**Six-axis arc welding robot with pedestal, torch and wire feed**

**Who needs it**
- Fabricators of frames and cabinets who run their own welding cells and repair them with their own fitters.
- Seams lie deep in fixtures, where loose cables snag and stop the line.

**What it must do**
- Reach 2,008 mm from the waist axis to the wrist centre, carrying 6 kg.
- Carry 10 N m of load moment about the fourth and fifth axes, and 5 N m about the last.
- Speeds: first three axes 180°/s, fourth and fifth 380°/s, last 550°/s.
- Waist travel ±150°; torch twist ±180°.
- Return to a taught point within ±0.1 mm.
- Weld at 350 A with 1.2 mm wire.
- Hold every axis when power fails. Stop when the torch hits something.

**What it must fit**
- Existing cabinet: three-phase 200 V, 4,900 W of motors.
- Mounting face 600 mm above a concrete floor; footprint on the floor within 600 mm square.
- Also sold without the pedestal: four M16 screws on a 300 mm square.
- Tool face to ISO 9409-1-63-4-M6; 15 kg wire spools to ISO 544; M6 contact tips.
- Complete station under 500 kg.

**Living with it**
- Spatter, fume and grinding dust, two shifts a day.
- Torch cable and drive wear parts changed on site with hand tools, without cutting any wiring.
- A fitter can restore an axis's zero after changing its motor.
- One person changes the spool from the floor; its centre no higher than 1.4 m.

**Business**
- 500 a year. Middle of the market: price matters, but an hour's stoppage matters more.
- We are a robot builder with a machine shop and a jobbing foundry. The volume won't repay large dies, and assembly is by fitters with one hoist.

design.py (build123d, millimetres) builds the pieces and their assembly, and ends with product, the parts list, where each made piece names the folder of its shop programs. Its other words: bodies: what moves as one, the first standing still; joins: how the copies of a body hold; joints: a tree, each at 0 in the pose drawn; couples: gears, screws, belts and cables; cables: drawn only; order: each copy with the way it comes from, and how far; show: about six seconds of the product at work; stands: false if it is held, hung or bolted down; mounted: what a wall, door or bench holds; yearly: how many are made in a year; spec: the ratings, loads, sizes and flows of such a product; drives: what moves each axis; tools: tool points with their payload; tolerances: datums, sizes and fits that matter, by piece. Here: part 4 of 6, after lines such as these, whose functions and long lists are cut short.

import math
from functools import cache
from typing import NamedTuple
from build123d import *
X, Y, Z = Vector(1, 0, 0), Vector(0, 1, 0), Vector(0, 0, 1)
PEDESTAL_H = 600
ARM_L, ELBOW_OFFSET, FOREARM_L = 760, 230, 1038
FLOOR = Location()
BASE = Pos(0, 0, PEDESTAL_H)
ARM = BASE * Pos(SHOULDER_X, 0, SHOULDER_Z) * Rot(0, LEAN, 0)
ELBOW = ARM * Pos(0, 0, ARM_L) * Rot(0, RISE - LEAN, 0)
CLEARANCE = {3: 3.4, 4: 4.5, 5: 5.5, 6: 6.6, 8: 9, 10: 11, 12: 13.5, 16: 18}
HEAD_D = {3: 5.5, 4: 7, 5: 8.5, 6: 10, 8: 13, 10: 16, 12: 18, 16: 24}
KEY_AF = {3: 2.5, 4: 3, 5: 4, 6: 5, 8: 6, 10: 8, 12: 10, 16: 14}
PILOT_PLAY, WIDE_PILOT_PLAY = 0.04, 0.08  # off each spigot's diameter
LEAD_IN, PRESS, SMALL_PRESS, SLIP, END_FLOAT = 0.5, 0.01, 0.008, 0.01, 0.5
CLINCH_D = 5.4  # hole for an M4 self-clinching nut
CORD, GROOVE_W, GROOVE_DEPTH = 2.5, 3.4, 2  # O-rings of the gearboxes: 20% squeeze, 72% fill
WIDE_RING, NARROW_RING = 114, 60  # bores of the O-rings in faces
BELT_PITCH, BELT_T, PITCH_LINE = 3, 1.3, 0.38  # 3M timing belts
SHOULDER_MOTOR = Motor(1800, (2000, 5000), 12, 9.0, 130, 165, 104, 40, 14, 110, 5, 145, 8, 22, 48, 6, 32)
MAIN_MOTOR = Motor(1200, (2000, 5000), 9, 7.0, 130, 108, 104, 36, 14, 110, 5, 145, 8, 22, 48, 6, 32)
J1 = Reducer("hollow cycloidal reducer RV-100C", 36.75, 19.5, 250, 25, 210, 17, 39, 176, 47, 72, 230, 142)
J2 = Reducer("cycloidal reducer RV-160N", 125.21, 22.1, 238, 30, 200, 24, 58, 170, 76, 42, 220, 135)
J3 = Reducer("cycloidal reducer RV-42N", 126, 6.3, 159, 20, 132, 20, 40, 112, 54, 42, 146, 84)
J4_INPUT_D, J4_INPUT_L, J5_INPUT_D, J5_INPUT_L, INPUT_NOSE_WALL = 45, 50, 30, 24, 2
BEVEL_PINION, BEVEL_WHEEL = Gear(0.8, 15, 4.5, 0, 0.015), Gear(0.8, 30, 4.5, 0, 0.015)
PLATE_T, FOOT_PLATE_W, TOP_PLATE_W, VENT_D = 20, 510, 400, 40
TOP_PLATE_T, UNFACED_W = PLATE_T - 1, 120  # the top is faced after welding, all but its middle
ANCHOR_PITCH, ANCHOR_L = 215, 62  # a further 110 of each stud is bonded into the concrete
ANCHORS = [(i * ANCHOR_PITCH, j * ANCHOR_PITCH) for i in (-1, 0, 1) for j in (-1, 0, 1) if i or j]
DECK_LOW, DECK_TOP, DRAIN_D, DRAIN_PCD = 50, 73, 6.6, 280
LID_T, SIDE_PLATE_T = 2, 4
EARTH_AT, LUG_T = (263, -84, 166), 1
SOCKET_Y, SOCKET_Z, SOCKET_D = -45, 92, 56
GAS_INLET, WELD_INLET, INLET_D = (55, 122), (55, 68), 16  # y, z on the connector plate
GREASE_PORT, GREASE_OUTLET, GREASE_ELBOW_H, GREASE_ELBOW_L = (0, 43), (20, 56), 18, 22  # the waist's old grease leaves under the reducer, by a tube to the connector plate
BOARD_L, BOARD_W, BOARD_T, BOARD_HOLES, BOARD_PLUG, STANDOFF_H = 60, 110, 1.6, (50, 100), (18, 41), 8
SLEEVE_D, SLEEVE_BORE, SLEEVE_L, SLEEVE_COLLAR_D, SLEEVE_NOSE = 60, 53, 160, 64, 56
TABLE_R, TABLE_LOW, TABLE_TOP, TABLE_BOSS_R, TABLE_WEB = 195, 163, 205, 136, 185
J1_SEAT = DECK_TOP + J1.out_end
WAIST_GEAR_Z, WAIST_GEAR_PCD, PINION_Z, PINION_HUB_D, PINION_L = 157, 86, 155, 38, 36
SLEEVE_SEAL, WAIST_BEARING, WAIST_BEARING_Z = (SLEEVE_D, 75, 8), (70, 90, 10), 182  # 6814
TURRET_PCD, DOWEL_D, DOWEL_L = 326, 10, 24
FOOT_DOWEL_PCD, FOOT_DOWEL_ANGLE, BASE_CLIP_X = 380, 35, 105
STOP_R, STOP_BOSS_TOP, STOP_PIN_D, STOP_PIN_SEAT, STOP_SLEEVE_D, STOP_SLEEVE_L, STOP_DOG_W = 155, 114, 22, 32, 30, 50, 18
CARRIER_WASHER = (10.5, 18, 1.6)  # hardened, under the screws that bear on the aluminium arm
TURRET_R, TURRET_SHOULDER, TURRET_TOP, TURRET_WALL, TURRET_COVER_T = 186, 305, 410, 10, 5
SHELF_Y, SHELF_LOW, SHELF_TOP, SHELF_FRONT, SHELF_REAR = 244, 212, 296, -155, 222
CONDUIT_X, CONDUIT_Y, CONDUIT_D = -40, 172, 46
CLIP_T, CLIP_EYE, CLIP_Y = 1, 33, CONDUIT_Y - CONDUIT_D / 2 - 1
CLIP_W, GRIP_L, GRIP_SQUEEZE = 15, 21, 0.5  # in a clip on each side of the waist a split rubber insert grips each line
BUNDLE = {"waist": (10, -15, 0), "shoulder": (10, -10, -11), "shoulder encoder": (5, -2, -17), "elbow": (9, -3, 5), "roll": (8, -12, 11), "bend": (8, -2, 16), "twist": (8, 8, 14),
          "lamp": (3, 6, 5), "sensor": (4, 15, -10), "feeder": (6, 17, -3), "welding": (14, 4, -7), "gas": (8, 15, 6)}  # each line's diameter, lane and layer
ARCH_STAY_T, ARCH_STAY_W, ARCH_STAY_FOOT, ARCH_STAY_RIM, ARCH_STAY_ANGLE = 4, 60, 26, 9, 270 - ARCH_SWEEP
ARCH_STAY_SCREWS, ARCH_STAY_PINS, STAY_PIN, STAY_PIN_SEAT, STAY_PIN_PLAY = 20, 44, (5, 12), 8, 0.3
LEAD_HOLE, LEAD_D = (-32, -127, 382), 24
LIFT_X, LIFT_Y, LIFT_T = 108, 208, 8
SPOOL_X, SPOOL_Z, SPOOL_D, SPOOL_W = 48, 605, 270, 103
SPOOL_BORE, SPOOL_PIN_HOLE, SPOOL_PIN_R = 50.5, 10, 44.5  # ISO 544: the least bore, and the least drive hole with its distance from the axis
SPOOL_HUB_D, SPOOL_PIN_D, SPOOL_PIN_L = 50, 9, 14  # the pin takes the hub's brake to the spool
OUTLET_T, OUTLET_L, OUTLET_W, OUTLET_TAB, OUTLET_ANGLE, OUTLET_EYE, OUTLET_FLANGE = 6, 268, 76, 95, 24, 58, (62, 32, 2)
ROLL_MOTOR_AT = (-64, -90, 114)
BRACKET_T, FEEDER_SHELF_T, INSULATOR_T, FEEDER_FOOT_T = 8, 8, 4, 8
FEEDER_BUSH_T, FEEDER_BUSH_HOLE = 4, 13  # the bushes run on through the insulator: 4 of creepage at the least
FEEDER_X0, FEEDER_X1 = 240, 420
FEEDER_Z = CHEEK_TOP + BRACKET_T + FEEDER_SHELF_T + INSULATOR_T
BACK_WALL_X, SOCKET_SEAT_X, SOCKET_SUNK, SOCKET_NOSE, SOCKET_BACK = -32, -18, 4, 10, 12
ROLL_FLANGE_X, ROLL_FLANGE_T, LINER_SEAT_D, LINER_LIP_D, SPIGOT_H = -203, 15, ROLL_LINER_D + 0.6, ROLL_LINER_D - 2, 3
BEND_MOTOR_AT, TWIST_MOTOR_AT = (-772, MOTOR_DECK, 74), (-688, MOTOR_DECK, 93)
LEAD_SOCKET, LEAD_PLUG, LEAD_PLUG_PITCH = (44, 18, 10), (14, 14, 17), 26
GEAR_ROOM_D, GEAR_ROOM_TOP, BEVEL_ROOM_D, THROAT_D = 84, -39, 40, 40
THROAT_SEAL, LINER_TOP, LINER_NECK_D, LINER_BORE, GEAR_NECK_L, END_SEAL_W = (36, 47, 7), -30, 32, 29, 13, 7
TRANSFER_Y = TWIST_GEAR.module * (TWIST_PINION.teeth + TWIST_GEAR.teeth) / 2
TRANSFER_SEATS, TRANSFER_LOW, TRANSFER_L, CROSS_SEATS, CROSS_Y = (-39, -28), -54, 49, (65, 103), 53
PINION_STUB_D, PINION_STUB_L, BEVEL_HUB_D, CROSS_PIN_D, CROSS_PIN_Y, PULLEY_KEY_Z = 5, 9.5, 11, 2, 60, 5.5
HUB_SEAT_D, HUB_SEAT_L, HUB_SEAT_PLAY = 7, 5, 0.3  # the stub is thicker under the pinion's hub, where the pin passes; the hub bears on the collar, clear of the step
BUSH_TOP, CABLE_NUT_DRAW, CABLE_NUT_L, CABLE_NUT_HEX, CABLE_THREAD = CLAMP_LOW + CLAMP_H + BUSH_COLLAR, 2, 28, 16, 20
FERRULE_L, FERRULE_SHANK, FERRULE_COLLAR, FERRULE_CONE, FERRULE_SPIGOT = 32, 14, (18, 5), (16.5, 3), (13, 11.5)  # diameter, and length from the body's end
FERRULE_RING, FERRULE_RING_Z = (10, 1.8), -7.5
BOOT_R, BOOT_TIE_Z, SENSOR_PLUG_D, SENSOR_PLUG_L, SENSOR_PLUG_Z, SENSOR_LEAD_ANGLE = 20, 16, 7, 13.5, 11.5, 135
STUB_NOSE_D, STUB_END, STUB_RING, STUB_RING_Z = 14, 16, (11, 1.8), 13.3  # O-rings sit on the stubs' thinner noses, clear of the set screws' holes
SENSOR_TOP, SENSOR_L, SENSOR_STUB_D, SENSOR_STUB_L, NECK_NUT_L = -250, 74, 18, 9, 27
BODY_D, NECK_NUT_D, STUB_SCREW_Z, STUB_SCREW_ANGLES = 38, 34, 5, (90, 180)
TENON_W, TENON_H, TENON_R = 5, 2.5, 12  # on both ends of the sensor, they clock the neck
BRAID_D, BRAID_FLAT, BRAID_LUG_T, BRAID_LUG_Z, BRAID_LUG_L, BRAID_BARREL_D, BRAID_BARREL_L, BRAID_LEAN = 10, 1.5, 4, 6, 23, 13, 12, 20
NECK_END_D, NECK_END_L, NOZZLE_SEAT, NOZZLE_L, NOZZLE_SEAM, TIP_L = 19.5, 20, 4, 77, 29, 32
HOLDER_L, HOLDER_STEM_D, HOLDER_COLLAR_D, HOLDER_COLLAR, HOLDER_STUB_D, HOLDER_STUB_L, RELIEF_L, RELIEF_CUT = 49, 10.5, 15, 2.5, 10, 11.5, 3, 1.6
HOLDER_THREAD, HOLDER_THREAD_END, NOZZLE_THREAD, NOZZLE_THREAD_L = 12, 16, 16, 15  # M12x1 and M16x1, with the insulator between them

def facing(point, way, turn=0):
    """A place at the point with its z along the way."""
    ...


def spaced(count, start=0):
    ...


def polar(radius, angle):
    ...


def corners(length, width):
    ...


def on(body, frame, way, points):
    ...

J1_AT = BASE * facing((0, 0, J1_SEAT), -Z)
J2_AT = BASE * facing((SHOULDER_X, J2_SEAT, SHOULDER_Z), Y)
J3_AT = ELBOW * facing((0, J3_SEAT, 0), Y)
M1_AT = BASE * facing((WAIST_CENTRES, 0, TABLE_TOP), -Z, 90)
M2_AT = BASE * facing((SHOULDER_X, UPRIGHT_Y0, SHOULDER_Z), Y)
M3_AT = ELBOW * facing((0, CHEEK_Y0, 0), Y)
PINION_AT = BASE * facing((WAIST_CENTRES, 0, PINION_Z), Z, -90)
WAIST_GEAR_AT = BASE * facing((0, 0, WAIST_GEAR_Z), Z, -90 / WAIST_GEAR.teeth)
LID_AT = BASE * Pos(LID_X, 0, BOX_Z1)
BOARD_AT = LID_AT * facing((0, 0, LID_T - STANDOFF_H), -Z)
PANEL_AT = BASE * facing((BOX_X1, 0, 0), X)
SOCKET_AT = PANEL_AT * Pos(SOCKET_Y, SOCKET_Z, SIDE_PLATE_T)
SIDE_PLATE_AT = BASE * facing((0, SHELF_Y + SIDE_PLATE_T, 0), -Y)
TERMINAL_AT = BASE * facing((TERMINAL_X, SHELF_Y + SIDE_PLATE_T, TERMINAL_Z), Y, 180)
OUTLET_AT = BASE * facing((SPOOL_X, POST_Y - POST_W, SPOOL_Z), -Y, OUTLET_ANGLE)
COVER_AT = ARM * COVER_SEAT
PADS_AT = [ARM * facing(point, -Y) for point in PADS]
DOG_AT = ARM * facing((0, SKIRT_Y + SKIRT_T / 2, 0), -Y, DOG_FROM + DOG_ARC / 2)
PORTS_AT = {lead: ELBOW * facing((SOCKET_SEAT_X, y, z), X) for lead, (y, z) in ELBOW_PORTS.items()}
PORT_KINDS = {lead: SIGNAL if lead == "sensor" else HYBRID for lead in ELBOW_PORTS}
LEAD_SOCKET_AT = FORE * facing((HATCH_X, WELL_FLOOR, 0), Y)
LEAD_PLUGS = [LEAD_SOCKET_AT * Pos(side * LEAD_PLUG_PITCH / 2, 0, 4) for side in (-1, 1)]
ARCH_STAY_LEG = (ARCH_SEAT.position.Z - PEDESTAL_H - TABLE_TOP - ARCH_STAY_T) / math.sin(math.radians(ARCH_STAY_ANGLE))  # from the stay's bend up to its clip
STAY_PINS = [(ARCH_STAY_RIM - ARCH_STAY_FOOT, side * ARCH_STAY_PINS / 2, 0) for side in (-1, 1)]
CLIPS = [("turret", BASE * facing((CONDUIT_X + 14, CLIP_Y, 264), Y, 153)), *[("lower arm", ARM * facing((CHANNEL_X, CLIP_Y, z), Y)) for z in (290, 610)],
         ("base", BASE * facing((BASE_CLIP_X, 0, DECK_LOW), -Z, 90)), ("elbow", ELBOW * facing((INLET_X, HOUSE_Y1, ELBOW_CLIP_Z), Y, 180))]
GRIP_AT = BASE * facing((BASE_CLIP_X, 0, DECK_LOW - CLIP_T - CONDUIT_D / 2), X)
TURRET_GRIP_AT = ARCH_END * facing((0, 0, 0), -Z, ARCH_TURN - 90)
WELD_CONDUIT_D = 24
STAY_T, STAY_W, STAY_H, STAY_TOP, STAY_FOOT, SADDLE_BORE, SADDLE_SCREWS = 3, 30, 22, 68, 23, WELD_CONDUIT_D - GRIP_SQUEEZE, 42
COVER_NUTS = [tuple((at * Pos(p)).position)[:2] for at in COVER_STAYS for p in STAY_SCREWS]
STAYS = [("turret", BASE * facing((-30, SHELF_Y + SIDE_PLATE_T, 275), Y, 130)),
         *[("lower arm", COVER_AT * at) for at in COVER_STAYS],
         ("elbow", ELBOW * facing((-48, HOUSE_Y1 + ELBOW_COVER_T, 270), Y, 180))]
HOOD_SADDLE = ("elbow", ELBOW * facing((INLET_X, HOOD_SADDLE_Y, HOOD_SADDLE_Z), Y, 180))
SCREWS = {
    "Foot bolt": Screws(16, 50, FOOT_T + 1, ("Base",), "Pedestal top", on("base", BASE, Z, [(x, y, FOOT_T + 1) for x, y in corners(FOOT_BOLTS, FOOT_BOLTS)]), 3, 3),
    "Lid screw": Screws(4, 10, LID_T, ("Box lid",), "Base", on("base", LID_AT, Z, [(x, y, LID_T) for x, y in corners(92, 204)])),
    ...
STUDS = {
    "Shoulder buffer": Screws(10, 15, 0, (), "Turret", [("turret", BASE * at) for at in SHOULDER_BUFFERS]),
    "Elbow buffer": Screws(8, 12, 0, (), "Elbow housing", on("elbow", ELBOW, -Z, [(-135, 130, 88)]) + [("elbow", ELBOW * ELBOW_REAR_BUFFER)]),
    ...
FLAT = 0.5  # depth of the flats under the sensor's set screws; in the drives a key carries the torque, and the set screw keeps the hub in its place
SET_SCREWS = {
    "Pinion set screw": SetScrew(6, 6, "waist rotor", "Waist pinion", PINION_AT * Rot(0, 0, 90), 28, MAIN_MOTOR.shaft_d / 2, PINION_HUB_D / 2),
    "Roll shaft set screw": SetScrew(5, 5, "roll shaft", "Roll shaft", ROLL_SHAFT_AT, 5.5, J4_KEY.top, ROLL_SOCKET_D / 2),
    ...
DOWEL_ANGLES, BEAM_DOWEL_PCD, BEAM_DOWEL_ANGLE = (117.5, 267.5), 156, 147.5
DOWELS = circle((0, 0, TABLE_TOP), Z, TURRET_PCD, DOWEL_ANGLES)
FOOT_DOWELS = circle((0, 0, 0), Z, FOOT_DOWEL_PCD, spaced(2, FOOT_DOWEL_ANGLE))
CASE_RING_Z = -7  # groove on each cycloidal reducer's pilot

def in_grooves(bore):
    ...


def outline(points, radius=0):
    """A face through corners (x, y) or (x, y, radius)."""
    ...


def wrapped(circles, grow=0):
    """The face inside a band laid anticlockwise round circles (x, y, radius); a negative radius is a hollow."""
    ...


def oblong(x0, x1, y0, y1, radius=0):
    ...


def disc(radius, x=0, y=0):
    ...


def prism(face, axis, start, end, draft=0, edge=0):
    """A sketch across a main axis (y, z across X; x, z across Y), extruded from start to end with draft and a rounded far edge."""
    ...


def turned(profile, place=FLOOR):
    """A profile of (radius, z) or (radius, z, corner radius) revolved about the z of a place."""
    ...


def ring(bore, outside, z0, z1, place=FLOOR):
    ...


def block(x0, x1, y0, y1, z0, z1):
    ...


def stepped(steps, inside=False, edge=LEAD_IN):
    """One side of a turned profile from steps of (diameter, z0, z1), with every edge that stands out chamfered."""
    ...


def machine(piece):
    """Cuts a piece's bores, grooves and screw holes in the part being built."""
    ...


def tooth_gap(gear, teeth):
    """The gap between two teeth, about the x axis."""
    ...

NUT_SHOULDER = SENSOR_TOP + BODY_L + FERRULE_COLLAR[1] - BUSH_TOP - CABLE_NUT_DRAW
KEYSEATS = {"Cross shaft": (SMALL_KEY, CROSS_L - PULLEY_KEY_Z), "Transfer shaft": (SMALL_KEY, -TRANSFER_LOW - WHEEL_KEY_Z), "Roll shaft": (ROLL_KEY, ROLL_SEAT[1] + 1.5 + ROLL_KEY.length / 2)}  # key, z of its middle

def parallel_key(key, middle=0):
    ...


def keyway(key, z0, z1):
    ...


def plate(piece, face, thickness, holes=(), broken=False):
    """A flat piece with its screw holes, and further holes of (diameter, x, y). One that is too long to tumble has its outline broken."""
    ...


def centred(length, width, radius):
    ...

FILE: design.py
def make_harness_stay():
    t, half = ARCH_STAY_T, ARCH_STAY_W / 2
    tip = Vector(0, t) + polar(ARCH_STAY_LEG + ARCH_STAY_RIM, ARCH_STAY_ANGLE)
    back, heel = tip + polar(t, ARCH_STAY_ANGLE - 90), t * math.tan(math.radians(ARCH_STAY_ANGLE / 2))
    section = outline([(-ARCH_STAY_FOOT, 0), (heel, 0, 2.5 * t), (back.X, back.Y), (tip.X, tip.Y), (0, t, 1.5 * t), (-ARCH_STAY_FOOT, t)])
    with BuildPart() as part:
        add(prism(section, Y, -half, half))
        fillet(part.edges().group_by(SortBy.LENGTH)[0], ARCH_STAY_RIM - 1)
        with Locations(*STAY_PINS):
            Hole((STAY_PIN[0] + STAY_PIN_PLAY) / 2)
        machine("Harness stay")
    return part.part


# ---------------------------------------------------------------- bought: fasteners, bearings and seals
def hexagon(across_flats, radius=0):
    return outline([polar(across_flats / math.sqrt(3), a) for a in spaced(6)], radius)


@cache
def cap_screw(size, length):
    r, head, tip = size / 2, HEAD_D[size] / 2, min(0.12 * size, 0.6)
    with BuildPart() as part:
        add(turned([(0, -length), (r - tip, -length), (r, tip - length), (r, 0), (head, 0), (head, 0.9 * size), (0.9 * head, size), (0, size)]))
        add(prism(hexagon(KEY_AF[size]), Z, 0.45 * size, size), mode=Mode.SUBTRACT)
    return part.part


def button_screw(size, length):
    r, head, top, tip = size / 2, 0.95 * size, 0.55 * size, 0.12 * size
    with BuildPart() as part:
        add(turned([(0, -length), (r - tip, -length), (r, tip - length), (r, 0), (head, 0), (head, 0.15 * top), (0.92 * head, 0.4 * top), (0.4 * head, top), (0, top)]))
        add(prism(hexagon(0.65 * size), Z, 0.3 * top, top), mode=Mode.SUBTRACT)
    return part.part


@cache
def set_screw(size, length):
    r, tip = size / 2, min(0.12 * size, 0.6)
    with BuildPart() as part:
        add(turned([(0, -length), (r - tip, -length), (r, tip - length), (r, 0), (0, 0)]))
        add(prism(hexagon(r), Z, -0.4 * min(length, size + 1), 0), mode=Mode.SUBTRACT)
    return part.part


def clinch_nut():
    return turned([(2, -0.9), (CLINCH_D / 2, -0.9), (CLINCH_D / 2, 0), (3.95, 0), (3.95, 2), (2, 2)])


def o_ring(bore, cord=CORD):
    return Solid.make_torus((bore + cord) / 2, cord / 2)


def make_anchor_nut():
    return plate("Anchor nut", hexagon(18), 10.8, [(12, 0, 0)])


def dowel(diameter, length):
    return turned([(0, 0), *stepped([(diameter, 0, length)], edge=0.6), (0, length)])


def diamond_pin(diameter, length):
    """Its free half bears only along y, so that it clocks a joint without fixing the distance to the round dowel."""
    with BuildPart() as part:
        add(turned([(0, 0), *stepped([(1.002 * diameter, 0, length / 2), (diameter - PILOT_PLAY, length / 2, length)], edge=0.6), (0, length)]))
        rhombus = outline([(0.42 * diameter, 0), (0, 0.66 * diameter), (-0.42 * diameter, 0), (0, -0.66 * diameter)])
        add(prism((disc(diameter) - rhombus).face(), Z, length / 2, length), mode=Mode.SUBTRACT)
    return part.part


def ball_race(size, inner):
    bore, outside, width = size
    race = bore + 0.32 * (outside - bore)
    small, large = (bore, race) if inner else (race + 0.06, outside)
    return turned(stepped([(large, 0, width)], edge=0.3) + stepped([(small, 0, width)], True, 0.3)[::-1])


def lip_seal(bore, outside, width):
    k = min(1, (outside - bore) / 11)  # a narrow seal has a slighter section
    r, s, lip = bore / 2, outside / 2 + 0.1, bore / 2 - 0.8 * k  # lip and rim are drawn as moulded, into shaft and seat
    return turned([(r + k, 0), (s, 0), (s, width), (s - 1.5 * k, width), (s - 1.5 * k, 2 * k), (r + 2.5 * k, 2 * k), (r + 2 * k, width - k), (lip, width - k), (lip, width - 3 * k)])


def make_end_seal():
    r = BEVEL_ROOM_D / 2 + 0.1
    return turned([(0, 0), (r, 0), (r, END_SEAL_W - 1), (r - 0.5, END_SEAL_W), (r - 1.5, END_SEAL_W), (r - 1.5, 1.5), (0, 1.5)])


# ---------------------------------------------------------------- bought: servo motors, with the flange at z = 0 and the shaft toward +z
def motor_rooms(m):
    """Where the magnets begin and end, and where the brake begins and ends."""
    return -m.flange_t - 4, -0.62 * m.body_l, -0.68 * m.body_l, 5 - m.body_l


def motor_socket(m):
    """Where the lead plugs in."""
    return Vector(0.62 * m.frame, 0, 0.2 * m.frame - m.body_l)


def encoder_socket(m):
    """The large motors' encoder caps have an outlet of their own."""
    return Vector(m.frame / 2 - 1, 0, -m.body_l - m.cap_l / 2)


def motor_stator(m):
    half, spot = m.frame / 2, m.pcd / math.sqrt(8)
    flute, (front, back, brake, end), socket = spot - HEAD_D[m.screw] / 2 - m.frame / 50, motor_rooms(m), motor_socket(m)
    with BuildPart() as part:
        extrude(centred(m.frame, m.frame, m.frame / 12), -m.body_l)
        add([prism(oblong(flute, m.frame, flute, m.frame, m.frame / 14), Z, -m.body_l, -m.flange_t).rotate(Axis.Z, a) for a in spaced(4)], mode=Mode.SUBTRACT)
        for z in (front - m.frame / 10, back):  # seams of the end shields
            add(prism(centred(m.frame + 2, m.frame + 2, 0) - centred(m.frame - 1.6, m.frame - 1.6, 0), Z, z - m.frame / 60, z), mode=Mode.SUBTRACT)
        add(ring(0, m.pilot_d - PILOT_PLAY, 0, m.pilot_h))
        add(prism(oblong(-0.22 * m.frame, 0.22 * m.frame, socket.Z - 0.16 * m.frame, socket.Z + 0.16 * m.frame, 2), X, half - 2, socket.X))
        with PolarLocations(m.pcd / 2, 4, 45):
            Hole(CLEARANCE[m.screw] / 2)
        Hole(m.shaft_d / 2 + 0.03)
        add([ring(0, 0.5 * m.frame + 1, back - 1, front + 1), ring(0, 0.7 * m.frame, end, brake)], mode=Mode.SUBTRACT)
    return part.part


def motor_rotor(piece, m):
    front, back, brake, _ = motor_rooms(m)
    with BuildPart() as part:
        add([ring(0, m.shaft_d, -m.body_l - m.cap_l / 2, m.shaft_l), ring(0, 0.5 * m.frame, back, front), ring(0, 0.6 * m.frame, brake - 4, brake - 1)])
        add(parallel_key(m.key, m.shaft_l - 2 - m.key_l / 2))
        machine(piece)
    return part.part


def motor_brake(m):
    _, _, brake, end = motor_rooms(m)
    return ring(m.shaft_d + 2, 0.7 * m.frame, end, brake - 4.2)


def motor_encoder(m):
    with BuildPart() as part:
        add(prism(disc(m.cap_d / 2), Z, -m.body_l, -m.body_l - m.cap_l / 4))
        add(prism(disc(m.cap_d * 0.46), Z, -m.body_l, -m.body_l - m.cap_l, 5, m.cap_l / 8))
        if m.frame == MAIN_MOTOR.frame:
            socket = encoder_socket(m)
            add([prism(disc(9, 0, socket.Z), X, 0.4 * m.cap_d, socket.X, edge=1.5), prism(Pos(0, socket.Z) * centred(25, 25, 3), X, 0.4 * m.cap_d, m.cap_d / 2 + 1)])
            for spot in (polar(m.cap_d / 2, a) for a in spaced(4, 45)):  # ears and screws of the cap
                add([prism(disc(5, *spot), Z, -m.body_l, -m.body_l - m.cap_l / 4), prism(disc(3.5, *spot), Z, -m.body_l, -m.body_l - m.cap_l / 4 - 3, edge=1)])
        add(ring(0, m.shaft_d + 1, -m.body_l - m.cap_l / 2 - 1, -m.body_l), mode=Mode.SUBTRACT)
    return part.part


# ---------------------------------------------------------------- bought: reducers without their teeth, pulleys and belts
def main_bearing(u):
    return ring(u.out_d - 10, u.out_d + 10, 0, 12)


def main_bearing_seats(u):
    return 3 - u.pilot_l, u.case_end - 22


def output_seal(u):
    return lip_seal(u.out_d - WIDE_PILOT_PLAY, u.out_d + 12, 8)


def case_ring(u):
    return u.pilot_d - 2 * GROOVE_DEPTH


def cycloidal_case(piece, u):
    with BuildPart() as part:
        add([ring(u.out_d + 0.1, u.pilot_d - WIDE_PILOT_PLAY, -u.pilot_l, u.case_end), ring(u.out_d + 0.1, u.flange_d, 0, u.flange_t)])
        add([ring(0, u.out_d + 10, z, z + 12) for z in main_bearing_seats(u)] + [ring(0, u.out_d + 12, u.case_end - 8, u.case_end)], mode=Mode.SUBTRACT)
        add(ring(case_ring(u), u.pilot_d, CASE_RING_Z - GROOVE_W / 2, CASE_RING_Z + GROOVE_W / 2), mode=Mode.SUBTRACT)
        machine(piece)
    return part.part


def cycloidal_carrier(piece, u):
    with BuildPart() as part:
        add(ring(u.bore, u.out_d - WIDE_PILOT_PLAY, -u.pilot_l - 2, u.out_end))
        add([ring(u.out_d - 10.1, u.out_d, z - 0.05, z + 12.05) for z in main_bearing_seats(u)], mode=Mode.SUBTRACT)
        machine(piece)
    return part.part


def cycloidal_input(piece):
    m = MAIN_MOTOR
    with BuildPart() as part:
        add([ring(0, 40, 10, m.shaft_l + 8), ring(0, 28, m.shaft_l, m.shaft_l + 48)])
        add([ring(0, m.shaft_d, 0, m.shaft_l), keyway(m.key, 0, m.shaft_l)], mode=Mode.SUBTRACT)
        machine(piece)
    return part.part


def make_waist_reducer_input():
    seat = J1_SEAT - WAIST_GEAR_Z
    with BuildPart() as part:
        add([ring(SLEEVE_D + 2, J1.bore - 0.06, seat - 8, 10), ring(SLEEVE_D + 2, 100, seat, seat + 14)])
        machine("Waist reducer input")
    return part.part


def wave_case(piece, u, input_d):
    r, cup, t = u.out_d / 2, u.out_d / 2 - 10, u.flange_t
    pilot, rim = (u.pilot_d - PILOT_PLAY) / 2, (u.flange_d - PILOT_PLAY) / 2
    with BuildPart() as part:
        add(turned([(input_d / 2 + 0.03, -u.pilot_l), (pilot, -u.pilot_l), (pilot, 0), (rim, 0), (rim, t), (r, t), (r, t + 6), (r - 2, t + 6), (r - 2, t - 2), (cup + 0.1, t - 2), (cup + 0.1, 3 - u.pilot_l), (input_d / 2 + 0.03, 3 - u.pilot_l)]))
        machine(piece)
    return part.part


def crossed_roller(u):
    return ring(u.out_d - 17.9, u.out_d - 4, u.flange_t - 2, u.flange_t + 6)


def wave_output(piece, u):
    r, cup, t, nose = (u.out_d - PILOT_PLAY) / 2, u.out_d / 2 - 10, u.flange_t, u.bore / 2 + INPUT_NOSE_WALL + 0.04
    with BuildPart() as part:
        add(turned([(cup - 1, 4 - u.pilot_l), (cup, 4 - u.pilot_l), (cup, t - 1.9), (cup + 1, t - 1.9), (cup + 1, t + 6.1), (r, t + 6.1), (r, u.out_end), (nose, u.out_end), (nose, t + 3.1), (cup - 1, t + 3.1)]))
        machine(piece)
    return part.part


def wave_generator(u, key, input_l):
    with BuildPart() as part:
        add([ring(u.bore, key.shaft_d - 0.02, -input_l, u.flange_t + 3), ring(u.bore, u.out_d - 22.2, 4 - u.pilot_l, u.flange_t - 3), ring(u.bore, u.bore + 2 * INPUT_NOSE_WALL, 0, u.out_end - 1)])
        add(parallel_key(key, -u.pilot_l - 2 - key.length / 2))
    return part.part


def pulley_r(teeth):
    return teeth * BELT_PITCH / math.tau - PITCH_LINE


def pulley(piece, teeth, key, belt_w, hub_l):
    r, hub_r, top = pulley_r(teeth), next(s.hub_r for s in SET_SCREWS.values() if s.hub == piece), hub_l + belt_w + 2
    with BuildPart() as part:
        with BuildSketch(Plane.XY.offset(hub_l + 1)):
            Circle(r)
            with PolarLocations(r - 0.25, teeth):
                Circle(0.9, mode=Mode.SUBTRACT)
        extrude(amount=belt_w + 1)
        add([ring(0, 2 * hub_r, 0, hub_l), ring(0, 2 * r + 3.6, hub_l, hub_l + 1), ring(0, 2 * r + 3.6, top, top + 1)])
        Hole(key.shaft_d / 2)
        add(keyway(key, 0, top + 1), mode=Mode.SUBTRACT)
        machine(piece)
    return part.part


def belt_span(start, end):
    return math.dist(start, end), math.degrees(math.atan2(end[1] - start[1], end[0] - start[0]))


def belt(teeth, span, width):
    wheels = [(0, 0, pulley_r(teeth[0]) + 0.02), (span[0], 0, pulley_r(teeth[1]) + 0.02)]
    with BuildPart() as part:
        extrude(wrapped(wheels, BELT_T) - wrapped(wheels), width)
    return part.part


def belt_name(teeth, span, width):
    return f"timing belt {BELT_PITCH * round((2 * span[0] + (pulley_r(teeth[1]) - pulley_r(teeth[0])) ** 2 / span[0]) / BELT_PITCH + sum(teeth) / 2)}-3M-{width}, 3 mm pitch"


ROLL_SPAN = belt_span(ROLL_MOTOR_AT[1:], (0, ELBOW_OFFSET))
BEND_SPAN, TWIST_SPAN = (belt_span((x, -z), (-FOREARM_L, 0)) for x, _, z in (BEND_MOTOR_AT, TWIST_MOTOR_AT))


def bevel_gear(piece, gear, mate, bore, hub_d, back, first_gap):
    """A straight bevel gear with its apex at the origin and its hub toward +z."""
    cone, reach = math.atan2(gear.teeth, mate.teeth), gear.module * math.hypot(gear.teeth, mate.teeth) / 2
    toe, virtual = 1 - gear.width / reach, gear.teeth / math.cos(cone)
    root, tip = ((reach * math.sin(cone) + h * math.cos(cone), reach * math.cos(cone) - h * math.sin(cone)) for h in (-1.5 * gear.module, gear.module))
    back_cone = Plane((0, 0, reach / math.cos(cone)), x_dir=(math.cos(cone), 0, -math.sin(cone)), z_dir=(math.sin(cone), 0, math.cos(cone)))
    section = (back_cone * tooth_gap(gear, virtual)).outer_wire()
    gap = Solid.make_loft([section.scale(f, about=(0, 0, 0)) for f in (toe - 0.04, 1.02)], ruled=True)
    with BuildPart() as part:
        add(turned([(bore / 2, toe * root[1]), (toe * root[0], toe * root[1]), (toe * tip[0], toe * tip[1]), tip, root, (root[0], root[1] + 1), (hub_d / 2, root[1] + 1), (hub_d / 2, back), (bore / 2, back)]))
        add([gap.rotate(Axis.Z, a) for a in spaced(gear.teeth, first_gap)], mode=Mode.SUBTRACT)
        machine(piece)
    return part.part


def make_bevel_pinion():
    """Bored in two steps for the cross shaft's stub; the chamfers clear the shaft's turned corners."""
    back = CROSS_Y + PINION_STUB_L - TRANSFER_Y
    floor = back - HUB_SEAT_L - HUB_SEAT_PLAY
    with BuildPart() as part:
        add(bevel_gear("Bevel pinion", BEVEL_PINION, BEVEL_WHEEL, PINION_STUB_D, BEVEL_HUB_D, back, 0))
        add(turned([(0, 0), *stepped([(PINION_STUB_D, 0, floor), (HUB_SEAT_D, floor, back)], True), (0, back)]), mode=Mode.SUBTRACT)
    return part.part


# ---------------------------------------------------------------- bought: fittings and welding equipment
def stud(piece):
    return ring(0, STUDS[piece].size, -STUDS[piece].length, 0)


def flush_plug(piece):
    return set_screw(STUDS[piece].size, STUDS[piece].length)


def buffer(piece, face, height, edge):
    with BuildPart() as part:
        add([prism(face, Z, 0, height, 3, edge), stud(piece)])
    return part.part


def make_eyebolt():
    with BuildPart() as part:
        add([prism(disc(15), Z, 0, 9, 25), stud("Eyebolt")])
        with Locations((0, 0, 28)):
            Torus(21, 6, rotation=(90, 0, 0))
    return part.part


def make_servo_lamp():
    with BuildPart() as part:
        add([prism(hexagon(26), Z, 0, 8), prism(disc(12), Z, 8, 32, 3, 8), stud("Servo lamp")])
    return part.part


def make_welding_terminal():
    with BuildPart() as part:
        add([prism(disc(24), Z, 0, 14), prism(oblong(-52, 24, -28, 28, 12), Z, 12, 72, 4, 6), ring(0, INLET_D, -16, 0)])
        add(prism(disc(21, 0, 42), X, 16, 40, 10))
    return part.part


def make_harness_socket():
    with BuildPart() as part:
        extrude(centred(80, 80, 6), 4)
        add(ring(0, SOCKET_D, -18, 30))
        machine("Harness socket")
    return part.part


def make_harness_plug():
    with BuildPart() as part:
        add(turned([(SOCKET_D / 2, 10), (40, 10), (40, 36), (36, 38), (35, 84, 14), (22, 100), (22, 104), (0, 104), (0, 30), (SOCKET_D / 2, 30)]))
        add(prism(hexagon(42), Z, 104, 124))
    return part.part


def make_lead_socket():
    with BuildPart() as part:
        extrude(centred(*LEAD_SOCKET[:2], 2), LEAD_SOCKET[2])
        add([prism(centred(LEAD_PLUG[0] + 0.1, LEAD_PLUG[1] + 0.1, 1), Z, 0, LEAD_PLUG[2]).moved(LEAD_SOCKET_AT.inverse() * at) for at in LEAD_PLUGS], mode=Mode.SUBTRACT)
        machine("Lead socket")
    return part.part


def round_socket(c):
    wall, nose = SOCKET_SEAT_X - BACK_WALL_X, c.thread / 2 + SOCKET_NOSE
    with BuildPart() as part:
        add(turned([(0, -wall - SOCKET_BACK), *stepped([(c.thread, -wall - SOCKET_BACK, -wall - 3), (1.4 * c.thread, -wall - 3, -wall), (c.thread, -wall, nose)]), (0, nose)]))
    return part.part


def round_plug(c):
    r, start, nose = c.plug_d / 2, c.thread / 2 + 2, c.thread / 2 + SOCKET_NOSE
    end = start + c.plug_l
    with BuildPart() as part:
        add(turned([(c.thread / 2, start), (r, start), (r, end - 10), (0.65 * r, end), (0, end), (0, nose), (c.thread / 2, nose)]))
        add(ring(c.plug_d - 1.5, c.plug_d + 1, nose + 5, nose + 6), mode=Mode.SUBTRACT)  # behind the coupling ring
    return part.part


def bulkhead_coupling():
    with BuildPart() as part:
        add([prism(hexagon(24), Z, 0, 14), ring(0, INLET_D, -16, 30)])
        Hole(3)
    return part.part


def make_grease_outlet():
    with BuildPart() as part:
        add([bulkhead_coupling(), prism(hexagon(20), Z, 20, 34)])
    return part.part


def make_grease_elbow():
    with BuildPart() as part:
        add([stud("Grease elbow"), prism(hexagon(12), Z, 0, 8), prism(disc(5.5), Z, 8, GREASE_ELBOW_H), prism(disc(7, 0, GREASE_ELBOW_H), X, GREASE_ELBOW_L, -7, edge=1)])
        add([ring(0, 5, -10, GREASE_ELBOW_H), prism(disc(3, 0, GREASE_ELBOW_H), X, -3, GREASE_ELBOW_L)], mode=Mode.SUBTRACT)
    return part.part


def make_conduit_coupling():
    with BuildPart() as part:
        add([prism(hexagon(27), Z, 0, 10), ring(0, INLET_D, -18, 0), prism(disc(13), Z, 10, 40, 2)])
        Hole(2)
    return part.part


def make_lead_grommet():
    r = LEAD_D / 2 + 0.3
    return turned([(9, -12), (r - 1, -12), (r, -10), (r, 0), (r + 4, 0), (r + 4, 7, 3), (9, 7)])


def make_bell_grommet():
    r, bore = LINER_LIP_D / 2 + 0.2, LINER_LIP_D / 2 - 0.7
    return turned([(bore, -4), (r - 0.4, -4), (r + 0.6, -2), (r, -2), (r, 0), (r + 4, 0), (r + 4, 3, 1.5), (bore, 3, 2)])


def make_sleeve_bush():
    r, bore = SLEEVE_BORE / 2 + 0.15, SLEEVE_BORE / 2 - 2
    return turned([(bore + 1, -12), (r - 0.5, -12), (r, -10), (r, 0), (SLEEVE_NOSE / 2, 0), (SLEEVE_NOSE / 2, 3, 0.5), (bore, 3, 2.8), (bore, -8)])


def make_harness_clip(eye=CLIP_EYE):
    r, half = CONDUIT_D / 2 + CLIP_T, CLIP_W / 2
    with BuildPart() as part:
        add([prism(disc(r, 0, r), Y, -half, half), block(4, eye + 7, -half, half, 0, 2 * CLIP_T)])
        add(prism(disc(CONDUIT_D / 2, 0, r), Y, -half, half), mode=Mode.SUBTRACT)
        with Locations((eye, 0)):
            Hole(CLEARANCE[5] / 2)
    return part.part

def make_harness_grip():
    """Drawn as moulded, into clip and lines, and without the slits that the lines are laid in by."""
    with BuildPart() as part:
        add(ring(0, CONDUIT_D + GRIP_SQUEEZE, -GRIP_L / 2, GRIP_L / 2))
        for diameter, lane, layer in BUNDLE.values():
            with Locations((lane, layer)):
                Hole((diameter - GRIP_SQUEEZE) / 2)
    return part.part


def make_saddle():
    r, x = SADDLE_BORE / 2, SADDLE_SCREWS / 2 + 6
    with BuildPart() as part:
        add(prism(outline([(-x, 0), (x, 0), (x, 1.5), (r + 1.5, 1.5), (r + 1.5, 2 * r + 1.5, r + 1), (-r - 1.5, 2 * r + 1.5, r + 1), (-r - 1.5, 1.5), (-x, 1.5)]), Y, -9, 9))
        add(prism(outline([(-r, 0), (r, 0), (r, 2 * r, r - 0.5), (-r, 2 * r, r - 0.5)]), Y, -9, 9), mode=Mode.SUBTRACT)
        with GridLocations(SADDLE_SCREWS, 0, 2, 1):
            Hole(CLEARANCE[4] / 2)
    return part.part


def make_wire_feeder():
    with BuildPart() as part:
        add(prism(outline([(FEEDER_X0 - 22, -62), (FEEDER_X1 + 22, -62), (FEEDER_X1 + 22, 32), (FEEDER_X0, 32), (FEEDER_X0, -36), (FEEDER_X0 - 22, -36)], 4), Z, FEEDER_Z, FEEDER_Z + FEEDER_FOOT_T))
        add(prism(outline([(FEEDER_X0, FEEDER_Z + 4), (FEEDER_X1, FEEDER_Z + 4), (FEEDER_X1, 300), (330, 312), (FEEDER_X0, 300)], 6), Y, 30, -48, edge=3))
        add(prism(disc(44, 288, 298), Y, 26, -40, edge=6))  # feed motor
        add(prism(oblong(315, FEEDER_X1 - 6, 176, 282, 10), Y, -46, -64, 2, 4))  # door over the rolls
        add(prism(disc(21, 368, ELBOW_OFFSET - 4), Y, -62, -78, 5, 3))
        add([prism(disc(12, x, -18), Z, 295, 334, edge=3) for x in (356, 400)])  # pressure adjusters
        add([prism(disc(11, 0, ELBOW_OFFSET), X, FEEDER_X0 - 50, FEEDER_X0 + 2), prism(disc(15, 0, ELBOW_OFFSET), X, FEEDER_X1 - 2, FEEDER_X1 + 40)])
        add(prism(disc(1.5, 0, ELBOW_OFFSET), X, FEEDER_X0 - 50, FEEDER_X1 + 40), mode=Mode.SUBTRACT)
        machine("Wire feeder")
    return part.part


def make_feeder_bush():
    r, low = FEEDER_BUSH_HOLE / 2 - 0.2, 0.3 - FEEDER_FOOT_T - INSULATOR_T
    return turned([(4.1, low), (r, low), (r, 0), (10.5, 0), (10.5, FEEDER_BUSH_T), (4.1, FEEDER_BUSH_T)])


def make_feeder_boot():
    return turned([(10.4, 0), (19, 0, 4), (25, 40, 20), (25, 130, 20), (17, 180, 3), (13, 180), (13, 40), (10.4, 30)])


SPOOL_SEAT = 20


def make_spool_spindle():
    with BuildPart() as part:
        add([ring(0, 70, 0, 14), ring(0, 25, 0, 142), prism(disc(15), Z, 142, 150, edge=3)])
        machine("Spool spindle")
    return part.part


def make_spool_hub():
    r, rim = SPOOL_HUB_D / 2, SPOOL_PIN_R + SPOOL_PIN_D
    with BuildPart() as part:
        add(turned([(12.55, 14), (rim, 14), (rim, SPOOL_SEAT), (r, SPOOL_SEAT), (r, 142), (12.55, 142)]))
        add(prism(disc(SPOOL_PIN_D / 2, SPOOL_PIN_R), Z, SPOOL_SEAT, SPOOL_SEAT + SPOOL_PIN_L, edge=2))
    return part.part


def make_spool_nut():
    with BuildPart() as part:
        add(prism(disc(38), Z, 0, 16, 3, 2))
        with PolarLocations(42, 8):
            Hole(8)
        Hole(SPOOL_HUB_D / 2)
    return part.part


def make_spool():
    r, bore = SPOOL_D / 2, SPOOL_BORE / 2
    with BuildPart() as part:
        add(turned([(bore, 0), (r, 0), (r, 7), (72, 7), (72, SPOOL_W - 7), (r, SPOOL_W - 7), (r, SPOOL_W), (r - 4, SPOOL_W), (r - 4, SPOOL_W - 3), (70, SPOOL_W - 3),
                    (70, SPOOL_W), (66, SPOOL_W), (66, 55), (33, 55), (33, SPOOL_W), (bore, SPOOL_W)]))
        add([block(68, r - 2, -1, 1, SPOOL_W - 4, SPOOL_W - 0.5).rotate(Axis.Z, a) for a in spaced(24)])
        add([block(31, 68, -1.5, 1.5, 54, SPOOL_W - 4).rotate(Axis.Z, a) for a in spaced(6)])
        add(prism(disc(SPOOL_PIN_HOLE / 2, SPOOL_PIN_R), Z, 0, SPOOL_PIN_L + 6), mode=Mode.SUBTRACT)
    return part.part


def make_shock_sensor():
    with BuildPart() as part:
        add(turned([(4, 0), (17, 0), (17, 6), (19, 9), (19, 33), (22, 34), (22, 40), (12, 40), (12, SENSOR_L), (4, SENSOR_L)]))
        add([ring(8, d - PILOT_PLAY, -length, SENSOR_L + length) for d, length in ((SENSOR_STUB_D, SENSOR_STUB_L), (STUB_NOSE_D, STUB_END))])
        add([ring(STUB_RING[0] + 0.1, 20, z - 1.2, z + 1.2) for z in (-STUB_RING_Z, SENSOR_L + STUB_RING_Z)], mode=Mode.SUBTRACT)
        add([block(STUB_NOSE_D / 2, TENON_R - 0.5, PRESS - TENON_W / 2, TENON_W / 2 - PRESS, z, z + TENON_H) for z in (-TENON_H, SENSOR_L)])
        add([block(SENSOR_STUB_D / 2 - FLAT, TENON_R, -4, 4, z - 2.6, z + 2.6).rotate(Axis.Z, -a) for z in (-STUB_SCREW_Z, SENSOR_L + STUB_SCREW_Z) for a in STUB_SCREW_ANGLES], mode=Mode.SUBTRACT)
    return part.part


def make_braid_lug():
    r, start = BRAID_BARREL_D / 2, BRAID_LUG_L - BRAID_BARREL_L
    with BuildPart() as part:
        extrude(wrapped([(0, 0, BRAID_LUG_Z), (start - 2, 0, BRAID_LUG_Z - 1)]), BRAID_LUG_T)
        add(prism(disc(r, 0, r + 0.2), X, BRAID_LUG_L, start - 4, edge=4))
        Hole(CLEARANCE[6] / 2)
    return part.part


def make_cable_nut():
    with BuildPart() as part:
        extrude(hexagon(32), CABLE_NUT_HEX)
        add(turned([(0, 0), *stepped([(36, 0, CABLE_NUT_HEX)], edge=1.5), (0, CABLE_NUT_HEX)]), mode=Mode.INTERSECT)
        extrude(disc(13), CABLE_NUT_L)
        add(ring(0, CABLE_THREAD, 0, NUT_SHOULDER), mode=Mode.SUBTRACT)
        Hole(FERRULE_SHANK / 2 + 0.1)
    return part.part


def make_cable_ferrule():
    """Its crimp sleeve goes on after the nut, and keeps it captive. The cable's other end is a plain pin, and leads the way through the arm."""
    spigot, cone, collar, shank, tip = FERRULE_SPIGOT[0] / 2, FERRULE_CONE[0] / 2, FERRULE_COLLAR[0] / 2, FERRULE_SHANK / 2, -FERRULE_SPIGOT[1]
    nose = spigot - PILOT_PLAY / 2
    with BuildPart() as part:
        add(turned([(3.5, tip), (nose - LEAD_IN, tip), (nose, tip + LEAD_IN), (nose, -FERRULE_CONE[1] - 0.1), (spigot, -FERRULE_CONE[1]), (cone, 0), (cone, 1), (collar, 1), (collar, FERRULE_COLLAR[1]),
                    (shank, FERRULE_COLLAR[1]), (shank, FERRULE_L / 2), (10, FERRULE_L / 2), (10, FERRULE_L), (3.5, FERRULE_L)]))
        add(ring(FERRULE_RING[0] + 0.1, 20, FERRULE_RING_Z - 1.2, FERRULE_RING_Z + 1.2), mode=Mode.SUBTRACT)
    return part.part


def make_cable_boot():
    neck = CABLE_NUT_L - CABLE_NUT_HEX
    return turned([(13, 0), (BOOT_R, 0), (BOOT_R, 26, 3), (16, 30), (15, 36, 2), (10.2, 36), (10.2, neck), (13, neck)])


def make_sensor_plug():
    r = SENSOR_PLUG_D / 2
    return turned([(0, -5), (r - 1, -5), (r - 1, 0), (r, 0), (r, SENSOR_PLUG_L - 3), (r - 1, SENSOR_PLUG_L), (0, SENSOR_PLUG_L)])


def make_sensor_jack():
    r = SENSOR_PLUG_D / 2
    return turned([(0, -SENSOR_PLUG_L), (r - 1, -SENSOR_PLUG_L), (r, 3 - SENSOR_PLUG_L), (r, 0), (r - 1, 0), (r - 1, -5), (0, -5)])


def make_boot_tie():
    held = [(0, 0, BOOT_R), (BOOT_R + SENSOR_PLUG_D / 2, 0, SENSOR_PLUG_D / 2)]
    with BuildPart() as part:
        extrude(wrapped(held, 1) - wrapped(held), 3.6)
        add(block(-2.5, 2.5, BOOT_R + 0.3, BOOT_R + 4.5, -1, 4.6))
    return part.part


def make_sensor_bellows():
    return turned([(12, 40), (22, 40), (22, 50, 3), (15, 54), (20, 59, 1.5), (14, 64), (17, 68, 1.5), (14, SENSOR_L - 1), (12, SENSOR_L - 1)])


def make_nozzle_insulator():
    r, s, skirt = HOLDER_THREAD / 2, NOZZLE_THREAD / 2, HOLDER_COLLAR_D / 2 + 0.2
    return turned([(r, HOLDER_COLLAR), (skirt, HOLDER_COLLAR), (skirt, 0.3), (9.2, 0.3), (9.2, NOZZLE_SEAT), (s, NOZZLE_SEAT), (s, HOLDER_THREAD_END + 1), (r, HOLDER_THREAD_END + 1)])


def make_contact_tip():
    return turned([(0.7, -7), (3, -7), (3, 0), (4, 0), (4, TIP_L - 8), (2.2, TIP_L), (0.7, TIP_L)])


# ---------------------------------------------------------------- the list of pieces: each copy's body and place
class Piece(NamedTuple):
    copies: list
    entry: dict


def made(material, finish, body, *places):
    return Piece([(body, at) for at in places], {"material": material, "finish": finish})


def bought(what, finish, body, *places, **more):
    return Piece([(body, at) for at in places], {"bought": what, "finish": finish, **more})


def thread(male, size, pitch, z0, z1):
    return [{"male": male, "d": size, "pitch": pitch, "from": [0, 0, z0], "to": [0, 0, z1]}]


def motor_pieces(name, m, *copies):
    """Copies are (fixed body, rotor's body, place)."""
    what = f"AC servo motor {m.watts} W 200 V {m.rpm[0]} rpm, top speed {m.rpm[1]}, flange {m.frame}, with key, shaft seal, 24 V holding brake {m.brake_nm} N m and absolute encoder"
    shares = (("stator", 0.6, BLACK), ("rotor", 0.23, "steel"), ("brake", 0.13, "steel"), ("encoder", 0.04, "black plastic"))
    return {f"{name} {part}": Piece([(c[part == "rotor"], c[2]) for c in copies], {"bought": what, "finish": finish, "grams": round(1000 * m.kg * share)}) for part, share, finish in shares}


def cycloidal_pieces(name, u, at, case, carrier, drive, drive_at):
    what, grams = f"{u.kind}, ratio {u.ratio}, with angular contact main bearings", 1000 * u.kg
    return {f"{name} reducer case": bought(what, "steel", case, at, grams=round(0.33 * grams)),
            f"{name} reducer carrier": bought(what, "steel", carrier, at, grams=round(0.55 * grams)),
            f"{name} reducer bearing": bought(what, "steel", case, *[at * Pos(0, 0, z) for z in main_bearing_seats(u)], grams=round(0.03 * grams)),
            f"{name} reducer seal": bought(what, "black rubber", case, at * facing((0, 0, u.case_end), -Z), material="rubber NBR", grams=40),  # its open side faces the grease
            f"{name} reducer input": bought(what, "steel", drive, drive_at, grams=500),
            f"{name} case O-ring": o_rings([(case, at * Pos(0, 0, CASE_RING_Z))], case_ring(u))}


def wave_pieces(name, u, at, case, output, drive):
    what, grams = f"{u.kind} with crossed roller bearing, seals and keyed input", 1000 * u.kg
    shares = (("case", case, 0.45), ("bearing", case, 0.05), ("output", output, 0.3), ("wave generator", drive, 0.2))
    return {f"{name} reducer {part}": bought(what, "steel", body, at, grams=round(share * grams)) for part, body, share in shares}


def bearing_pieces(name, what, inner, *copies):
    """Copies are (the outer ring's body, place)."""
    return {f"{name} inner ring": bought(what, "steel", inner, *[at for _, at in copies]), f"{name} outer ring": Piece(list(copies), {"bought": what, "finish": "steel"})}


def o_rings(places, bore, cord=CORD, material="rubber NBR"):
    return Piece(places, {"bought": f"ORING {bore:g}x{cord}", "finish": "black rubber", "material": material})


def pulley_piece(teeth, body, at):
    return bought(f"timing pulley 3M, {teeth} teeth, with keyway", "aluminium", body, at, material=ALLOY)


def key_piece(*shafts):
    """Shafts are (piece, place), and each is a body of its own name."""
    key = KEYSEATS[shafts[0][0]][0]
    return Piece([(shaft.lower(), at * Pos(0, 0, KEYSEATS[shaft][1])) for shaft, at in shafts],
                 {"bought": f"parallel key DIN 6885 A {key.width}x{key.width}x{key.length}", "finish": "steel", "material": "steel C45"})


def connector_pieces(name, c, what, grams):
    places, size, nose = [at for lead, at in PORTS_AT.items() if PORT_KINDS[lead] == c], f"M{c.thread}x{c.pitch}", c.thread / 2 + SOCKET_NOSE
    return {f"{name} socket": bought(f"keyed bulkhead socket {size}, {what}", "zinc steel", "elbow", *places, grams=grams, threads=thread(True, c.thread, c.pitch, -3, nose)),
            f"{name} socket nut": bought(f"ISO4035 {size}", "zinc steel", "elbow", *places),
            f"{name} plug": bought(f"keyed cable plug {size}, {what}", "black plastic", "elbow", *places, grams=grams, threads=thread(False, c.thread, c.pitch, c.thread / 2 + 2, nose))}


CREAM, BLUE, BLACK, BROWN = "#e9e4cf paint", "#0a66bd paint", "#1c1c1f paint", "#74392a rubber"
IRON, CAST_ALLOY, ALLOY, STEEL, SHEET = "ductile iron", "aluminium A356", "aluminium 6061-T6", "mild steel S235", "steel DC01"
GEAR_STEEL, SHAFT_STEEL, BRASS, LAMINATE = "case-hardening steel 16MnCr5", "alloy steel 42CrMo4", "brass C360", "phenolic laminate"
TORCH_CABLE_END, SENSOR = "torch cable end fitting 350 A with boot", "torch shock sensor with 24 V break contact"
SPOOL_HUB, SPOOL = "spool hub with friction brake and drive pin", "spool of 1.2 mm welding wire, D270"
LEAD_CONNECTOR = "twin motor connector with keyed and latched plugs, 2 x 12 poles, 250 V 5 A"
SENSOR_CONNECTOR = "keyed and latched in-line connector, 4 poles, 30 V 2 A"

PIECES = {
    "Pedestal foot": made(STEEL, BLUE, "base", FLOOR),
    "Pedestal column": made(STEEL, BLUE, "base", Pos(0, 0, PLATE_T)),
    "Pedestal top": made(STEEL, BLUE, "base", Pos(0, 0, PEDESTAL_H - TOP_PLATE_T)),
    "Anchor stud": bought(f"ROD M12x{ANCHOR_L}", "zinc steel", "base", *[Pos(x, y, ANCHOR_L) for x, y in ANCHORS]),
    "Anchor washer": bought("ISO7089 M12", "zinc steel", "base", *[Pos(x, y, PLATE_T) for x, y in ANCHORS]),
    "Anchor nut": bought("ISO4032 M12", "zinc steel", "base", *[Pos(x, y, PLATE_T + 2.5) for x, y in ANCHORS]),
    "Foot dowel": bought(f"ISO2338 {DOWEL_D}x{DOWEL_L}", "steel", "base", BASE * Pos(FOOT_DOWELS[0] - Z * DOWEL_L / 2)),
    "Foot diamond pin": bought(f"diamond locating pin {DOWEL_D}x{DOWEL_L}", "steel", "base", BASE * facing(FOOT_DOWELS[1] - Z * DOWEL_L / 2, Z, FOOT_DOWEL_ANGLE), material=SHAFT_STEEL),
    "Base": made(IRON, CREAM, "base", BASE),
    "Stop pin": made(SHAFT_STEEL, "steel", "base", BASE * Pos(-STOP_R, 0, STOP_BOSS_TOP)),
    "Stop sleeve": bought(f"polyurethane buffer sleeve {STOP_PIN_D}x{STOP_SLEEVE_D}x{STOP_SLEEVE_L}, 90 Shore A", BROWN, "base", BASE * Pos(-STOP_R, 0, STOP_BOSS_TOP), material="TPU"),
    "Foot washer": bought("ISO7089 M16", "zinc steel", "base", *[at * Pos(0, 0, -3) for _, at in SCREWS["Foot bolt"].places]),
    "Cable sleeve": made("steel C45", "steel", "base", BASE * Pos(0, 0, DECK_LOW)),
    "Sleeve bush": bought(f"rounded cable bush for a tube of {SLEEVE_BORE}", "black rubber", "base", BASE * facing((0, 0, DECK_LOW), -Z), BASE * Pos(0, 0, DECK_LOW + SLEEVE_L), material="TPU"),
    "Box lid": made(SHEET, CREAM, "base", LID_AT),
    "Board standoff": bought(f"STANDOFF M3x{STANDOFF_H}", "zinc steel", "base", *[LID_AT * facing((x, y, LID_T), -Z) for x, y in corners(*BOARD_HOLES)]),
    "Battery board": made("FR4", "green plastic", "base", BOARD_AT),
    "Connector plate": made(SHEET, CREAM, "base", PANEL_AT),
    "Harness socket": bought("keyed flange socket, 54 poles, 35 A", "aluminium", "base", SOCKET_AT, grams=250, threads=thread(True, SOCKET_D, 2, 8, 30)),
    "Harness plug": bought("keyed cable plug, 54 poles, 35 A", "#77787c paint", "base", SOCKET_AT, grams=500, threads=thread(False, SOCKET_D, 2, 10, 30)),
    "Gas inlet": bought("bulkhead hose coupling M16 with clamping nut", "brass", "base", PANEL_AT * Pos(*GAS_INLET, SIDE_PLATE_T), material=BRASS, threads=thread(True, INLET_D, 2, 0, -16)),
    "Welding inlet": bought("insulated bulkhead connector M16 for welding cable, 350 A", "black plastic", "base", PANEL_AT * Pos(*WELD_INLET, SIDE_PLATE_T), grams=70, threads=thread(True, INLET_D, 2, 0, -16)),
    "Grease outlet": bought("bulkhead tube coupling M16 with screw cap", "brass", "base", PANEL_AT * Pos(*GREASE_OUTLET, SIDE_PLATE_T), material=BRASS, threads=thread(True, INLET_D, 2, 0, -16)),
    "Earth lug": bought("toothed ring lug M5 for 4 mm2", "zinc steel", "base", BASE * Pos(EARTH_AT), material="copper"),
    "Coupling nut": Piece([*on("base", PANEL_AT, -Z, (GAS_INLET, WELD_INLET)), *on("turret", OUTLET_AT, -X, [(OUTLET_L - OUTLET_T - OUTLET_FLANGE[2], 0, OUTLET_EYE)]), *on("turret", TERMINAL_AT, -Z, [(0, 0, -SIDE_PLATE_T)]),
                           *on("base", PANEL_AT, -Z, [GREASE_OUTLET])], {"bought": "ISO4035 M16", "finish": "blackened steel"}),
    **cycloidal_pieces("Waist", J1, J1_AT, "turret", "base", "waist gear", J1_AT),
    "Waist gear": made(GEAR_STEEL, "steel", "waist gear", WAIST_GEAR_AT),
    **bearing_pieces("Waist bearing", "thin section ball bearing 6814 C3, 70x90x10", "waist gear", ("turret", BASE * Pos(0, 0, WAIST_BEARING_Z))),
    "Waist pinion": made(GEAR_STEEL, "steel", "waist rotor", PINION_AT),
    "Turntable": made(IRON, CREAM, "turret", BASE),
    "Sleeve seal": bought("shaft seal 60x75x8 NBR", "black rubber", "turret", BASE * facing((0, 0, TABLE_TOP), -Z), material="rubber NBR"),
    "Turret dowel": bought(f"ISO2338 {DOWEL_D}x{DOWEL_L}", "steel", "turret", BASE * Pos(DOWELS[0] - Z * DOWEL_L / 2)),
    "Turret diamond pin": bought(f"diamond locating pin {DOWEL_D}x{DOWEL_L}", "steel", "turret", BASE * facing(DOWELS[1] - Z * DOWEL_L / 2, Z, sum(DOWEL_ANGLES) / 2), material=SHAFT_STEEL),
    **motor_pieces("Shoulder motor", SHOULDER_MOTOR, ("turret", "shoulder rotor", M2_AT)),
    "Waist motor O-ring": o_rings([("turret", M1_AT * Pos(0, 0, MAIN_MOTOR.pilot_h + GROOVE_DEPTH / 2))], MAIN_MOTOR.pilot_d - 2 * CORD),
    "Face O-ring": o_rings(in_grooves(WIDE_RING), WIDE_RING),
    "Elbow carrier O-ring": o_rings(in_grooves(NARROW_RING), NARROW_RING),
    "Turret": made(IRON, CREAM, "turret", BASE),
    "Turret cover": made(CAST_ALLOY, CREAM, "turret", BASE * Pos(0, 0, TURRET_TOP)),
    "Turret side plate": made(SHEET, CREAM, "turret", SIDE_PLATE_AT),
    "Lead grommet": bought(f"cable grommet for a hole of {LEAD_D}", "black rubber", "turret", BASE * facing(LEAD_HOLE, -Y), material="rubber"),
    "Lifting bracket": made(STEEL, "#e09a12 paint", "turret", BASE * facing((LIFT_X, LIFT_Y, SHELF_TOP), Z, 90)),
    **cycloidal_pieces("Shoulder", J2, J2_AT, "turret", "lower arm", "shoulder rotor", M2_AT),
    "Lower arm": made(CAST_ALLOY, CREAM, "lower arm", ARM),
    "Carrier washer": bought("hardened washer ISO 7092 for M10, 300 HV", "blackened steel", "lower arm",
                             *[at * Pos(0, 0, -CARRIER_WASHER[2]) for joint in ("Shoulder", "Elbow") for _, at in SCREWS[f"{joint} carrier screw"].places], material="steel C45"),
    "Harness cover": made(SHEET, CREAM, "lower arm", COVER_AT),
    "Arm pad": made("rubber NBR", "black rubber", "lower arm", *PADS_AT),
    "Limit dog": made(SHEET, "zinc steel", "lower arm", DOG_AT),
    "Cover nut": bought("CLINCH M4", "zinc steel", "lower arm", *[COVER_AT * facing(p, -Z) for p in COVER_NUTS]),
    "Harness clip": Piece(CLIPS, {"bought": f"P-clip for a conduit of {CONDUIT_D}", "finish": "zinc steel", "material": SHEET}),
    "Harness grip": Piece([("base", GRIP_AT), ("turret", TURRET_GRIP_AT)], {"bought": f"split multi-hole cable insert {CONDUIT_D}, for {len(BUNDLE)} lines", "finish": "black rubber", "material": "rubber NBR"}),
    "Conduit stay": Piece(STAYS, {"material": STEEL, "finish": CREAM}),
    "Stay nut": Piece([spot for stay in STAYS for spot in on(*stay, -Z, [(s * SADDLE_SCREWS / 2, 0, STAY_H - STAY_T) for s in (-1, 1)])], {"bought": "CLINCH M4", "finish": "zinc steel"}),
    "Conduit saddle": Piece([(body, at * Pos(0, 0, STAY_H)) for body, at in STAYS] + [HOOD_SADDLE], {"bought": f"two-hole saddle clamp for a conduit of {WELD_CONDUIT_D}", "finish": "zinc steel", "material": SHEET}),
    **cycloidal_pieces("Elbow", J3, J3_AT, "elbow", "lower arm", "elbow rotor", M3_AT),
    **motor_pieces("Main motor", MAIN_MOTOR, ("elbow", "elbow rotor", M3_AT), ("turret", "waist rotor", M1_AT)),
    "Elbow housing": made(CAST_ALLOY, CREAM, "elbow", ELBOW),
    "Elbow cover": made(CAST_ALLOY, CREAM, "elbow", ELBOW),
